# Base plate for one half of a die-casting mould

**Who and why**

Toolmakers building moulds for small zinc and aluminium castings need a base plate ready for their insert, slides and hoses. It holds the insert, backs it against the shot, brings it coolant and lines it up with the other half.

**Goals**
- 60 a year; the pocket layout changes with each order.
- Closed halves line up within 0.05 mm.
- A half turned end for end must not close.
- Worn guides are replaced without machining the plate.
- The plate can be hoisted, and the halves levered apart on the bench.

**Limits**
- 500 x 370 mm, 120 mm high, 90 kg.
- Plate temperature up to 120 °C.

**Loads**
- Machine clamp: 1,600 kN.
- Shot on the back of the insert: 1,200 kN.
- Side thrust between closed halves: 50 kN, possibly all at one corner.
- Any leader pin: 5 kN sideways, entering at 0.3 m/s.

**Must fit**
- Insert: 294 x 143 mm, 40 mm deep, four M12 screws from behind, O-rings 12 x 2.5. Its holes will match this plate.
- Sprue bush: 14 mm shank, 30 x 15 mm head, 4.5 mm rearward of the insert's centre.
- Two large slides at the front edge, 150 mm between centres: 98 wide, 95 long, 32 deep. Each has a 12.5 kN cylinder on a bracket with four M10 at 68 x 30. The toolmaker later cuts their openings to the insert.
- Six small slides, in pairs 70 mm apart at the rear and both ends: each, with its stroke, takes a space 42 mm square and 32 deep, with a 20 mm tail outward and a 12 mm core inward, both 23 deep. Stops: two M8, 18 mm apart.
- Other half: four 30 mm leader pins, ground 0.10 to 0.15 mm under size. Its face is cut to suit.
- Four 20 mm return pins; four M10 fixings in the face.
- Clamp plate behind: M16 screws, 12 mm dowels.
- Coolant: four separate circuits, 6 l/min each, G1/4 hoses (ISO 228), no leak at 10 bar.

The designer's answer:

**Fitting eight slides round one insert**

The insert and slides almost settle the outline, so I add them up first. Along the length, the insert takes 294 mm. Each end then needs a wall for the small slides' cores (16.5 mm), the slide seat (42) and a wall to the edge (19.5). That makes 450 mm. Across the width, from the rear, I have 13.5 of wall, 42 of seat, 14.5 of wall, 143 of insert, 22 of wall and 95 of large slide: 330 mm. The insert therefore sits 23.5 mm behind the middle. Both figures leave room inside 500 x 370.

For the depth I weigh two layouts. In a frame, the insert's pocket goes right through and the clamp plate backs the insert. That is easy to mill, but a 40 mm frame has no steel under the insert for coolant, so the water would need another plate and another set of seals. It would also leave little length for guiding. I choose a blind pocket, 40 mm deep in a plate 90 mm thick at the parting face.

The 50 mm floor is filled from below. The insert's screw heads take 16 mm. The coolant lines are 8 mm bores centred 25 mm above the back, so they start at 21 mm. Above them is 21 mm of steel, or 19 mm under the O-ring seats. Another 10 mm of thickness would add about 11 kg and break the 90 kg limit.

The flat floor, less its holes, is about 37,000 mm², so the shot presses on it with 1,200,000 / 37,000 = 32 MPa. The clamp plate lies behind, so this is compression rather than bending. The parting face keeps about 50,000 mm² after all the pockets. If it took the whole clamp force, that would also be 32 MPa.

**Lining up halves whose pins must have play**

The leader pins run 0.10 to 0.15 mm under size, in bores up to 0.02 mm over, so the halves can shift 0.05 to 0.085 mm either way before a pin bears. Pins alone cannot hold 0.05 mm. They bring the halves together, and something else must centre them.

Bolted taper blocks would do it, but they need pockets of their own in a face that is already crowded, and their screws and seats join the load path. I leave four corner bosses standing on the plate instead, 74 x 67 mm and 15 mm high, with tapered flanks. The price is about 15 kg of chips from a thicker blank.

The flanks slope 10 degrees and are ground within 0.01 mm. A flank that is full by 0.01 mm holds the faces apart by 0.01 / tan 10° = 0.06 mm before the clamp closes them. At 5 degrees it would be 0.11 mm. The taper turns 50 kN of side thrust into only 50 x tan 10° = 9 kN of opening force.

With all 50 kN on one boss, the root carries 50,000 / 3,300 mm² = 15 MPa in shear. The shorter flank has about 400 mm² of straight bearing, which gives about 130 MPa. Pre-hardened steel yields at around 800 MPa.

The large slides thrust toward the front, so I add a lug between their pockets, 38 mm wide and 44 mm long. Its inner end is tapered like the bosses and shares that thrust with the front pair.

**Guides that can be changed**

Pins running directly in the plate would wear it, and the repair would be machining. I use stock headed guide bushes, 30 x 42 x 96, in 100Cr6 at 60 HRC. They press in from the back. The collar stops a bush following its pin when the mould opens.

The boss top is 105 mm above the back, so a 96 mm bush flush with the back would end 9 mm down. An 8 mm spacer behind the collar brings the mouth to 1 mm below the top. It also lets the clamp plate trap the bush against the push of closing. After the lead-in and grease grooves, 56 mm of bore bears: 5,000 / (30 x 56) = 3 MPa once the pin is home.

Each pin drives air ahead of it. An 8 x 2 mm slot through spacer and back lets it out to the end of the plate, at 707 mm² x 0.3 m/s / 16 mm² = 13 m/s.

The bushes stand at 390 x 268 mm, except that the rear right one is 2 mm nearer the middle. A reversed half then meets a 2 mm error with less than 0.1 mm of radial play, and its pins are refused.

**Water past the slides**

Eight ports in the pocket floor make four circuits through the insert. Each port meets one straight drilling, with no plugs. At 6 l/min the water moves at 2 m/s. The O-ring seats are 2 mm deep, which squeezes a 2.5 mm ring by 20%.

The rear four lines leave by the rear edge. The front edge belongs to the cylinder brackets, so the front four leave by the ends. The two floor ports that serve each end are only 16 mm apart across the plate, less than the 21 mm seat of one hose fitting. I slant the inner line 7 degrees forward, and the fittings end up 38 mm apart.

**Steel and cutting**

The plate is P20, pre-hardened to about 30 HRC. Plain carbon steel would be softer under the slides and flanks. Fully hardened steel would move in heat treatment, and every pocket would need grinding afterwards. P20 is cut at its final hardness.

With 60 plates a year and a new layout each time, no casting or forging tool makes sense. The plate is squared, roughed and drilled on a portal mill, gun-drilled, stress-relieved and ground, then finished from each side in one holding and jig-ground. The longest coolant line is about 190 mm, or 24 diameters, hence gun drilling. Pocket corners have radii of 11, 7 and 6 mm, so stiff cutters reach the floors. All pocket floors have a 2.5 mm radius, which the insert and slides clear with a chamfer.

The spacers are S355 tube, turned, slotted and ground.

Assembly starts with a clean, measured plate. Each bush is matched to its seat and pressed in until its collar lands, and its bore is gauged again. The spacers follow, flush with the back, their slots in line with the vents. Then the lines are pressure-tested and the bushes greased.

**Check against the brief**

- **Size:** met, at 450 x 330 x 105 mm inside 500 x 370 x 120.
- **Mass:** met, at about 80 kg. The slab is 105 kg, bosses and lug add 2, pockets and holes remove just under 30, and the bushes add 2.
- **Volume and changing layouts:** met, since no tooling belongs to one layout.
- **Clamp, shot and side thrust:** met at 130 MPa or less, against a yield of 800. The lug's root is sharp; at 50 kN it would see 50,000 / 1,670 = 30 MPa in shear, and as much in bending, before its notch is counted. It needs the bosses' 2 mm radius before release.
- **Pin load:** open. As a pin enters, only the bush's mouth bears, and that pressure must be worked out.
- **Alignment within 0.05 mm:** to be tested once the other half is fitted to the flanks.
- **Reversed half refused:** met.
- **Guides replaceable:** met. The clamp plate must come off first, then bush and spacer press out backward. The taper flanks are part of the plate, so their wear stays open: if the buyer counts them as guides, they need bolted-on faces.
- **Hoisting:** met, with two M16 eyebolt threads in each long edge. DIN 580 allows 700 kg in line on each.
- **Levering apart:** met, by a 5 mm step across each boss corner. Only 1.6 mm of steel separates that step from the bush seat at three corners, so bars must press on the step's floor and not its wall. A smaller step has to be drawn to thicken it.
- **120 °C:** met for the steels; the bushes need high-temperature grease. The insert's O-rings need a rubber for water that hot, as common nitrile stops near 100 °C.
- **Coolant:** four circuits and G1/4 ports are there. The 10 bar test is still to be done.
- **Insert, sprue bush, slides, clamp plate and M10 fixings:** met in nominal size and place; the play of insert and slides is yet to be set. The cylinder bracket's upper screws may see an estimated 10 kN each, still to be tested once their class and preload are worked out.
- **Return pins:** met. Rear holes that mirrored the front two would break 8 mm into small slide seats and keep only 12 mm of bearing bore closed. The rear two therefore stand 145 mm apart at the rear edge, between the small slides and the corner bosses. There the full 44 mm of bore bears, with 6.5 mm of steel to the slide seat on one side and to the coolant line on the other.

One rule goes with the plate: preheat both halves together. With 0.10 mm of pin play and both bush and pin patterns true within 0.02 mm, the pins tolerate about 11 K between the halves. With the other half 10 K hotter, the flanks already hold the faces about 0.1 mm apart before the clamp acts.

design.py (build123d, millimetres) builds the pieces and their assembly, and ends with product, the parts list, where each made piece names the folder of its shop programs. Its other words: bodies: what moves as one, the first standing still; joins: how the copies of a body hold; order: each copy with the way it comes from, and how far; part_of: the larger machine; yearly: how many are made in a year; spec: the ratings, loads, sizes and flows of such a product; tolerances: datums, sizes and fits that matter, by piece.

FILE: design.py
"""Holder plate of a die-casting mould base, with four guide bushes and their spacers."""
from math import cos, radians, sin, tan

from build123d import *


# Plate: its back lies on z = 0. Edges drawn sharp are deburred by hand
LENGTH, WIDTH = 450, 330
FACE = 90  # height of the parting face
CORNER = 2  # chamfer of the upright corners
RIM = 1.5  # chamfer of interlocks, slide pockets and back
MOUTH, BREAK = 1, 0.5  # chamfers of holes

# Interlocks: four corner bosses and a lug
LOCK_H, FLANK = 15, 10  # height, and slope of the flanks in degrees
BOSS_X, BOSS_Y, BOSS_R, ROOT_R = 74, 67, 34, 2
LUG_W, LUG_L = 38, 44
PRY, PRY_DEPTH = 29, 5  # step for a pry bar across each corner
TOP = FACE + LOCK_H
LEAN = LOCK_H * tan(radians(FLANK))

# Pockets
INSERT_L, INSERT_W, INSERT_R, INSERT_DEPTH, INSERT_Y = 294, 143, 11, 40, 23.5
SLIDE_X, SLIDE_W, SLIDE_L, SLIDE_R, SLIDE_DEPTH = 75, 98, 95, 7, 32
NOTCH_W, NOTCH_L = 44, 24
SEAT, SEAT_R, SEAT_DEPTH = 42, 6, 32  # the six seats for small core slides
SEAT_PITCH, SEAT_X, SEAT_Y = 70, 184.5, 130.5
TAIL_W, CORE_W, CHANNEL_DEPTH = 20, 12, 23  # channels from each seat to the edge and to the insert
FLOOR_R = 2.5  # between the walls and the floor of every pocket
FLOOR = FACE - INSERT_DEPTH

# Stock guide bush, m6 over its whole length in a seat H6. Bore H7 for a die post 30; a hot die's play of 0.1 to 0.15 comes off the post
GUIDE_X, GUIDE_Y = 195, 134
OFFSET = 2  # the rear right bush stands nearer the middle, so that the posts refuse a reversed half
PIN_D, BUSH_D = 30, 42
BUSH_L, BUSH_TIGHT, COLLAR_D, COLLAR_H = 96, 0.02, 47, 6
LEAD_R, NOSE_L, NOSE_DROP = 2, 3, 0.5  # lead-ins for the pin and for pressing
RELIEF_D, RELIEF_L = 31, 30  # the bore runs free behind its bearing length
GROOVES, GROOVE_PITCH, GROOVE_R, GROOVE_DEPTH = 3, 13, 1.5, 0.5  # grease grooves behind the plain mouth

# Spacer: ground to suit and pressed in flush with the back, so that the clamp plate traps the collar
SPACER_D, SPACER_BORE, SPACER_H, SPACER_TIGHT = 48, 35, 8, 0.03
VENT_W, VENT_DEPTH = 8, 2  # a slot through spacer and back lets out the air ahead of each pin
COLLAR_Z = SPACER_H + COLLAR_H

# Holes in the face and in the pocket floor; x is mirrored
RETURN_D, RETURN_AT = 20, [(72.5, 130), (201, -81.5)]  # H7, for return pins or pull rods; the rear two pass between small seats and coolant
RETURN_FREE_D, RETURN_FREE_L = 21, 45  # they run free behind their bearing length
LEAD_L, LEAD_ANGLE = 3, 30  # and are led in from the back
FIX_D, FIX_DEPTH, FIX_AT = 16, 30, [(136, 115), (165, -81.5)]  # with M10 under the counterbore
SPRUE_D, SPRUE_Y = 14, 28  # H7, for a hardened sprue bush
SPRUE_HEAD_D, SPRUE_HEAD_DEPTH = 30, 15
SCREW_D, SCREW_AT = 14.5, [(115, 70), (69, -15.5)]  # for the insert's screws ISO 4762 M12
HEAD_D, HEAD_DEPTH = 26, 16  # for their heads on hardened washers 24 x 2.5

# Fixings in the back and the edges. A thread is (size, pitch, tap drill, tapped depth, drilled depth)
M8, M10, M16 = (8, 1.25, 6.8, 12, 16), (10, 1.5, 8.5, 15, 20), (16, 2, 14, 30, 38)
STACK_X, STACK_Y = 130, 138  # M16, for the screws of the clamp plate or risers
DOWEL_X, DOWEL_D, DOWEL_DEPTH = 155, 12, 22  # H7, for their dowels ISO 8734 12 x 40
EYE_X, EYE_Z = 155, 45  # M16 in the long edges, for eyebolts DIN 580, clear of all slides
BRACKET_W, BRACKET_H, BRACKET_Z = 68, 30, 31  # four M10 under each slide pocket, for its cylinder bracket
STOP_PITCH, STOP_Z = 18, 50  # two M8 under each tail channel, for its slide's stop or bracket

# Coolant: one straight drilling joins each floor port to its hose port, far from the sprue and clear of the slide cylinders
WATER_D, RING_D, RING_DEPTH = 8, 17, 2  # seats for O-rings 12 x 2.5, which come with the insert
REAR_PORTS = [(93.5, 80), (41, 67.5)]
FRONT_PORTS = [(93.5, -15.5), (41, -31.5)]
SPLAYS = (0, 7)  # degrees by which their lines to the ends turn forward, to give the hoses room
WATER_Z, OVERRUN = 25, 5  # height of the lines, and how far a drill passes a junction
G14 = (13.16, 1.337, 11.8, 13, 17)  # port G1/4, ISO 228
SPOT_D, SPOT_DEPTH = 21, 2  # its flat seat

X, Y = LENGTH / 2, WIDTH / 2
UP, DOWN = (Align.CENTER, Align.CENTER, Align.MIN), (Align.CENTER, Align.CENTER, Align.MAX)


def mirrored(places):
    return [(side * x, y) for x, y in places for side in (-1, 1)]


def four(x, y):
    return mirrored([(x, y), (x, -y)])


def on_back(places):
    return [Location(at, (180, 0, 0)) for at in places]


def on_long_edge(side, x, z):
    return Plane((x, side * Y, z), z_dir=(0, side, 0))


def on_end(side, y, z):
    return Plane((side * X, y, z), z_dir=(side, 0, 0))


def coolant_line(port, way, to_edge):
    """The seat of a floor port's hose port, looking outward, and the depth of the drilling behind it."""
    length = to_edge - SPOT_DEPTH
    return Plane(Vector(*port, WATER_Z) + Vector(way) * length, z_dir=way), length + OVERRUN


GUIDES = [(x - OFFSET if x > 0 and y > 0 else x, y) for x, y in four(GUIDE_X, GUIDE_Y)]
RETURNS, DOWELS = mirrored(RETURN_AT), four(DOWEL_X, STACK_Y)
SLIDES = mirrored([(SLIDE_X, -Y)])
# Each small seat: its centre, and the angle at which its tail points outward
REAR_SEATS = [((side * SEAT_PITCH / 2, SEAT_Y), 90) for side in (-1, 1)]
END_SEATS = [((side * SEAT_X, INSERT_Y + row * SEAT_PITCH / 2), 90 - side * 90) for side in (-1, 1) for row in (-1, 1)]
SEATS = [Location(centre, angle) for centre, angle in REAR_SEATS + END_SEATS]
# Each kind of pocket: centres, length, width, corner radius and depth
POCKETS = [([(0, INSERT_Y)], INSERT_L, INSERT_W, INSERT_R, INSERT_DEPTH),
           (SLIDES, SLIDE_W, 2 * SLIDE_L, SLIDE_R, SLIDE_DEPTH),
           ([centre for centre, _ in REAR_SEATS + END_SEATS], SEAT, SEAT, SEAT_R, SEAT_DEPTH)]
EYES = [on_long_edge(side, x, EYE_Z) for x, side in four(EYE_X, 1)]
BRACKETS = [on_long_edge(-1, x + dx, BRACKET_Z + dz) for x, _ in SLIDES for dx, dz in four(BRACKET_W / 2, BRACKET_H / 2)]
STOPS = [on_long_edge(1, x + k * STOP_PITCH / 2, STOP_Z) for (x, _), _ in REAR_SEATS for k in (-1, 1)] + [
    on_end(x / SEAT_X, y + k * STOP_PITCH / 2, STOP_Z) for (x, y), _ in END_SEATS for k in (-1, 1)]
EDGE_THREADS = [(EYES, M16), (BRACKETS, M10), (STOPS, M8)]
PORTS = mirrored(REAR_PORTS + FRONT_PORTS)
LINES = [coolant_line((x, y), (0, 1, 0), Y - y) for x, y in mirrored(REAR_PORTS)] + [
    coolant_line((side * x, y), (side * cos(a), -sin(a), 0), (X - x) / cos(a))
    for (x, y), a in zip(FRONT_PORTS, map(radians, SPLAYS)) for side in (-1, 1)]
LEAD_D = RETURN_FREE_D + 2 * LEAD_L * tan(radians(LEAD_ANGLE))
STEP_L = (RETURN_FREE_D - RETURN_D) / 2 / tan(radians(LEAD_ANGLE))


def tapped_hole(size, pitch, drill, tapped, drilled, mouth=MOUTH):
    """What drill, countersink and tap take out, from z = 0 downward."""
    with BuildPart() as hole:
        Cylinder(size / 2, tapped, align=DOWN)
        Cylinder(drill / 2, drilled, align=DOWN)
        if mouth:
            Cone(size / 2, size / 2 + mouth, mouth, align=DOWN)
    return hole.part


def pocket_room(length, width, radius, depth):
    """What the mill takes out of a pocket, from the parting face downward."""
    with BuildPart() as room:
        with BuildSketch(Plane.XY.offset(FACE)):
            RectangleRounded(length, width, radius)
        extrude(amount=-depth)
        fillet(room.edges().group_by(Axis.Z)[0], FLOOR_R)
    return room.part


def make_holder_plate():
    with BuildPart() as blank:
        Box(LENGTH, WIDTH, TOP, align=UP)
        chamfer(blank.edges().filter_by(Plane.XY), RIM)

    with BuildPart() as plate:
        # Tapered corner bosses and lug on a slab, trimmed to the blank
        Box(2 * LENGTH, 2 * WIDTH, FACE, align=UP)
        with BuildSketch(Plane.XY.offset(FACE)):
            with GridLocations(LENGTH, WIDTH, 2, 2):
                RectangleRounded(2 * BOSS_X, 2 * BOSS_Y, BOSS_R)
        extrude(amount=LOCK_H, taper=FLANK)
        chamfer(plate.edges().group_by(Axis.Z)[-1], RIM)
        parting_face = plate.faces().filter_by(Plane.XY).sort_by(Axis.Z)[1]
        fillet([edge for wire in parting_face.inner_wires() for edge in wire.edges()], ROOT_R)
        with BuildSketch(Plane.YZ):
            with Locations((-Y, FACE)):
                Polygon((0, 0), (LUG_L, 0), (LUG_L - LEAN, LOCK_H), (0, LOCK_H), align=None)
        extrude(amount=LUG_W / 2, both=True)
        lug_rim = plate.edges().group_by(Axis.Z)[-1].filter_by_position(Axis.X, -LUG_W, LUG_W)
        chamfer(lug_rim.sort_by(Axis.Y)[1:], RIM)
        add(blank, mode=Mode.INTERSECT)

        # Pry steps and upright chamfers across the corners
        for size, depth in ((PRY, PRY_DEPTH), (CORNER, TOP)):
            with BuildSketch(Plane.XY.offset(TOP)):
                with GridLocations(LENGTH, WIDTH, 2, 2):
                    RegularPolygon(size, 4)
            extrude(amount=-depth, mode=Mode.SUBTRACT)

        # Insert pocket, slide pockets and small seats
        for centres, *sizes in POCKETS:
            room = pocket_room(*sizes)
            with Locations(centres):
                add(room, mode=Mode.SUBTRACT)

        # Rims of the slide pockets, and notches for the cylinder couplings
        front_rims = plate.edges().filter_by_position(Axis.Z, FACE, FACE).filter_by_position(Axis.Y, 1 - Y, SLIDE_L + 1 - Y)
        chamfer(front_rims.filter_by(lambda edge: abs(abs(edge.center().X) - SLIDE_X) < SLIDE_W / 2 + 1), RIM)
        with BuildSketch():
            with Locations(SLIDES):
                Rectangle(NOTCH_W, 2 * NOTCH_L)
        extrude(amount=FACE, mode=Mode.SUBTRACT)

        # Channels of the small seats
        with BuildSketch(Plane.XY.offset(FACE)):
            with Locations(SEATS):
                Rectangle(SEAT, TAIL_W, align=(Align.MIN, Align.CENTER))
                Rectangle(SEAT, CORE_W, align=(Align.MAX, Align.CENTER))
        extrude(amount=-CHANNEL_DEPTH, mode=Mode.SUBTRACT)

        # Holes from the parting side
        with Locations((0, 0, TOP)), Locations(GUIDES):
            CounterSinkHole(BUSH_D / 2, BUSH_D / 2 + BREAK, counter_sink_angle=90)
        with Locations(RETURNS):
            Hole(RETURN_D / 2)
        with Locations((0, 0, FACE)), Locations(mirrored(FIX_AT)):
            CounterSinkHole(FIX_D / 2, FIX_D / 2 + MOUTH, FIX_DEPTH, 90)
            with Locations((0, 0, -FIX_DEPTH)):
                add(tapped_hole(*M10, mouth=0), mode=Mode.SUBTRACT)
        for places, d in (([(0, SPRUE_Y)], SPRUE_D), (mirrored(SCREW_AT), SCREW_D)):
            with Locations((0, 0, FLOOR)), Locations(places):
                CounterSinkHole(d / 2, d / 2 + BREAK, counter_sink_angle=90)

        # Recesses, vents, lead-ins and fixings in the back
        with Locations(on_back(GUIDES)):
            CounterSinkHole(SPACER_D / 2, SPACER_D / 2 + BREAK, COLLAR_Z, 90)
            with Locations((0, 0, -COLLAR_Z)):
                CounterSinkHole(BUSH_D / 2, BUSH_D / 2 + MOUTH, COLLAR_H, 90)
        with Locations(four(X, GUIDE_Y)):
            Box(LENGTH - 2 * GUIDE_X, VENT_W, VENT_DEPTH, align=UP, mode=Mode.SUBTRACT)
        with Locations(on_back(RETURNS)):
            CounterSinkHole(RETURN_FREE_D / 2, LEAD_D / 2, RETURN_FREE_L, 2 * LEAD_ANGLE)
            with Locations((0, 0, -RETURN_FREE_L)):
                Cone(RETURN_D / 2, RETURN_FREE_D / 2, STEP_L, align=DOWN, mode=Mode.SUBTRACT)
        with Locations(on_back([(0, SPRUE_Y)])):
            Hole(SPRUE_HEAD_D / 2, SPRUE_HEAD_DEPTH)
            with Locations((0, 0, -SPRUE_HEAD_DEPTH)):
                CounterSinkHole(SPRUE_D / 2, SPRUE_D / 2 + MOUTH, SPRUE_HEAD_DEPTH, 90)
        with Locations(on_back(mirrored(SCREW_AT))):
            Hole(HEAD_D / 2, HEAD_DEPTH)
        with Locations(on_back(DOWELS)):
            CounterSinkHole(DOWEL_D / 2, DOWEL_D / 2 + MOUTH, DOWEL_DEPTH, 90)

        # Threads for the stack, the eyebolts, the cylinder brackets and the slide stops
        for places, thread in [(on_back(four(STACK_X, STACK_Y)), M16), *EDGE_THREADS]:
            with Locations(places):
                add(tapped_hole(*thread), mode=Mode.SUBTRACT)

        # Coolant risers with their O-ring seats
        with Locations((0, 0, FLOOR)), Locations(PORTS):
            CounterBoreHole(WATER_D / 2, RING_D / 2, RING_DEPTH, FLOOR - WATER_Z + OVERRUN)

        # Coolant lines with their hose ports
        for seat, depth in LINES:
            with Locations(seat):
                Cylinder(SPOT_D / 2, 2 * SPOT_DEPTH, align=UP, mode=Mode.SUBTRACT)
                Hole(WATER_D / 2, depth)
                add(tapped_hole(*G14, mouth=0), mode=Mode.SUBTRACT)
    return plate.part


def make_guide_bush():
    body = (BUSH_D + BUSH_TIGHT) / 2
    with BuildPart() as bush:
        with BuildSketch(Plane.XZ) as section:
            Polygon(
                (RELIEF_D / 2, 0), (COLLAR_D / 2, 0), (COLLAR_D / 2, COLLAR_H), (body, COLLAR_H),
                (body, BUSH_L - NOSE_L), (body - NOSE_DROP, BUSH_L), (PIN_D / 2, BUSH_L),
                (PIN_D / 2, RELIEF_L + MOUTH), (RELIEF_D / 2, RELIEF_L), align=None)
            chamfer(section.vertices().group_by(Axis.Y)[0], BREAK)
            fillet(section.vertices().sort_by_distance((PIN_D / 2, BUSH_L))[0], LEAD_R)
            with Locations([(PIN_D / 2 + GROOVE_DEPTH - GROOVE_R, BUSH_L - (k + 2) * GROOVE_PITCH) for k in range(GROOVES)]):
                Circle(GROOVE_R, mode=Mode.SUBTRACT)
        revolve(axis=Axis.Z)
    return bush.part


def make_bush_spacer():
    with BuildPart() as spacer:
        Cylinder((SPACER_D + SPACER_TIGHT) / 2, SPACER_H, align=UP)
        chamfer(spacer.edges().group_by(Axis.Z)[-1], BREAK)
        Hole(SPACER_BORE / 2)
        Box(2 * SPACER_D, VENT_W, VENT_DEPTH, align=UP, mode=Mode.SUBTRACT)
    return spacer.part


if __name__ == "__main__":
    holder_plate, guide_bush, bush_spacer = make_holder_plate(), make_guide_bush(), make_bush_spacer()
    assembly = Compound(children=[
        Location() * holder_plate,  # Holder plate-1
        *[Location((x, y, SPACER_H)) * guide_bush for x, y in GUIDES],  # Guide bush
        *[Location((x, y, 0)) * bush_spacer for x, y in GUIDES],  # Bush spacer
    ])

BUSHES = [f"Guide bush-{n}" for n in range(1, 5)]
SPACERS = [f"Bush spacer-{n}" for n in range(1, 5)]
# A point on each flank of the interlocks, which are ground true to the bush seats
LOCK_Z = FACE + LOCK_H / 2
FLANKS = [[x, y, LOCK_Z] for x, y in four(X - BOSS_X + LEAN / 2, Y - 15) + four(X - 15, Y - BOSS_Y + LEAN / 2) + [(0, LUG_L - LEAN / 2 - Y)]]
# A point on each wall and floor that guides a slide: the large pockets, then each small seat with its two channels
WAYS = [[x + dx, y + dy, FACE - dz] for x, y in SLIDES for dx, dy, dz in (
    (-SLIDE_W / 2, 50, 15), (SLIDE_W / 2, 50, 15), (0, SLIDE_L, 15), (0, 50, SLIDE_DEPTH))]
WAYS += [list((seat * Pos(along, across, FACE - dz)).position) for seat in SEATS
         for along, width, depth in ((0, SEAT, SEAT_DEPTH), (SEAT / 2 + 5, TAIL_W, CHANNEL_DEPTH), (-SEAT / 2 - 5, CORE_W, CHANNEL_DEPTH))
         for across, dz in ((-width / 2, 15), (width / 2, 15), (0, depth))]
WAYS += [list((seat * Pos(side * SEAT / 2, 0, FACE - CHANNEL_DEPTH - 3)).position) for seat in SEATS for side in (-1, 1)]
product = {
    "name": "Die-casting mould base plate with guide bushes",
    "yearly": 60,  # plates of this kind, each pocketed to its own order
    "part_of": "die-casting mould",
    "pieces": {
        "Holder plate": {"folder": "holder_plate", "material": "tool steel P20", "finish": "steel"},
        "Guide bush": {
            "bought": "headed mould guide bush 30 H7 x 42 m6 x 96, collar 47 x 6, grease grooves, hardened 60 HRC and ground",
            "material": "bearing steel 100Cr6", "finish": "steel", "grams": 510},
        "Bush spacer": {"folder": "bush_spacer", "material": "structural steel S355", "finish": "steel"},
    },
    "bodies": {"plate": ["Holder plate-1"]},
    "joins": [[copy, "Holder plate-1", "press"] for copy in BUSHES + SPACERS],
    "tolerances": {
        "Holder plate": {
            "general": "ISO 2768-mK", "datums": [[0, 0, 0], [0, Y, EYE_Z], [X, SEAT_Y, EYE_Z]],
            "features": [
                *[{"at": [x, y, FLOOR], "d": BUSH_D, "size": "H6", "position": 0.02, "ra": 0.4} for x, y in GUIDES],
                *[{"at": [x, y, SPACER_H], "d": SPACER_D, "size": "H6", "position": 0.1} for x, y in GUIDES],
                *[{"at": [x, y + SPACER_D / 2 - 1, COLLAR_Z], "place": 0.02} for x, y in GUIDES],
                *[{"at": [x, y, RETURN_FREE_L + 5], "d": RETURN_D, "size": "H7", "position": 0.05} for x, y in RETURNS],
                *[{"at": [x, y, DOWEL_DEPTH / 2], "d": DOWEL_D, "size": "H7", "position": 0.05} for x, y in DOWELS],
                {"at": [0, SPRUE_Y, FLOOR - 10], "d": SPRUE_D, "size": "H7", "position": 0.05},
                *[{"at": at, "place": 0.01, "ra": 0.8} for at in FLANKS],
                *[{"at": at, "place": 0.02, "ra": 0.8} for at in WAYS],
                {"at": [0, 0, FLOOR], "place": 0.03}, {"at": [0, -SLIDE_L, FACE], "place": 0.02},
                *[{"at": [side * INSERT_L / 2, INSERT_Y, FLOOR + 10], "place": 0.04} for side in (-1, 1)],
                *[{"at": [0, INSERT_Y + side * INSERT_W / 2, FLOOR + 10], "place": 0.04} for side in (-1, 1)]]},
        "Bush spacer": {
            "general": "ISO 2768-mK", "datums": [[0, SPACER_D / 2 - 3, SPACER_H]],
            "features": [{"at": [0, (SPACER_D + SPACER_TIGHT) / 2, SPACER_H / 2], "size": "js6"}, {"at": [0, SPACER_D / 2 - 3, 0], "place": 0.01}]},
    },
    "spec": {
        "size": [LENGTH, WIDTH, TOP], "grams": 80000, "celsius": [5, 120],
        "mates": [["Holder plate-1", "G1/4 port", list(seat.origin), list(seat.z_dir)] for seat, _ in LINES]
        + [[bush, "die post 30"] for bush in BUSHES] + [["Holder plate-1", "M16"], ["Holder plate-1", "M10"]],
        # Shot on the pocket floor, clamp force on the parting face, side thrust on a boss and a bush; each is spread over its face
        "loads": [{"on": "Holder plate-1", "newtons": 1200000, "way": [0, 0, -1], "at": [0, 0, FLOOR]},
                  {"on": "Holder plate-1", "newtons": 1600000, "way": [0, 0, -1], "at": [0, (INSERT_Y - INSERT_W / 2 + SLIDE_L - Y) / 2, FACE]},
                  {"on": "Holder plate-1", "newtons": 50000, "way": [1, 0, 0], "at": FLANKS[1]},
                  {"on": "Guide bush-1", "newtons": 5000, "way": [1, 0, 0]}],
        # Each line at its test pressure; the insert joins the eight lines into four circuits
        "flows": [{"of": "water", "bar": 10, "bore": WATER_D, "in": list(seat.offset(-3).origin), "out": [x, y, FLOOR - 2 * RING_DEPTH]}
                  for (seat, _), (x, y) in zip(LINES, PORTS)],
    },
    "order": [
        {"put": ["Holder plate-1"]},
        {"put": BUSHES, "from": [0, 0, -1], "travel": TOP + 5},
        # Each spacer goes in with its slot in line with the vent in the back
        {"put": SPACERS, "from": [0, 0, -1], "travel": 2 * SPACER_H},
    ],
}
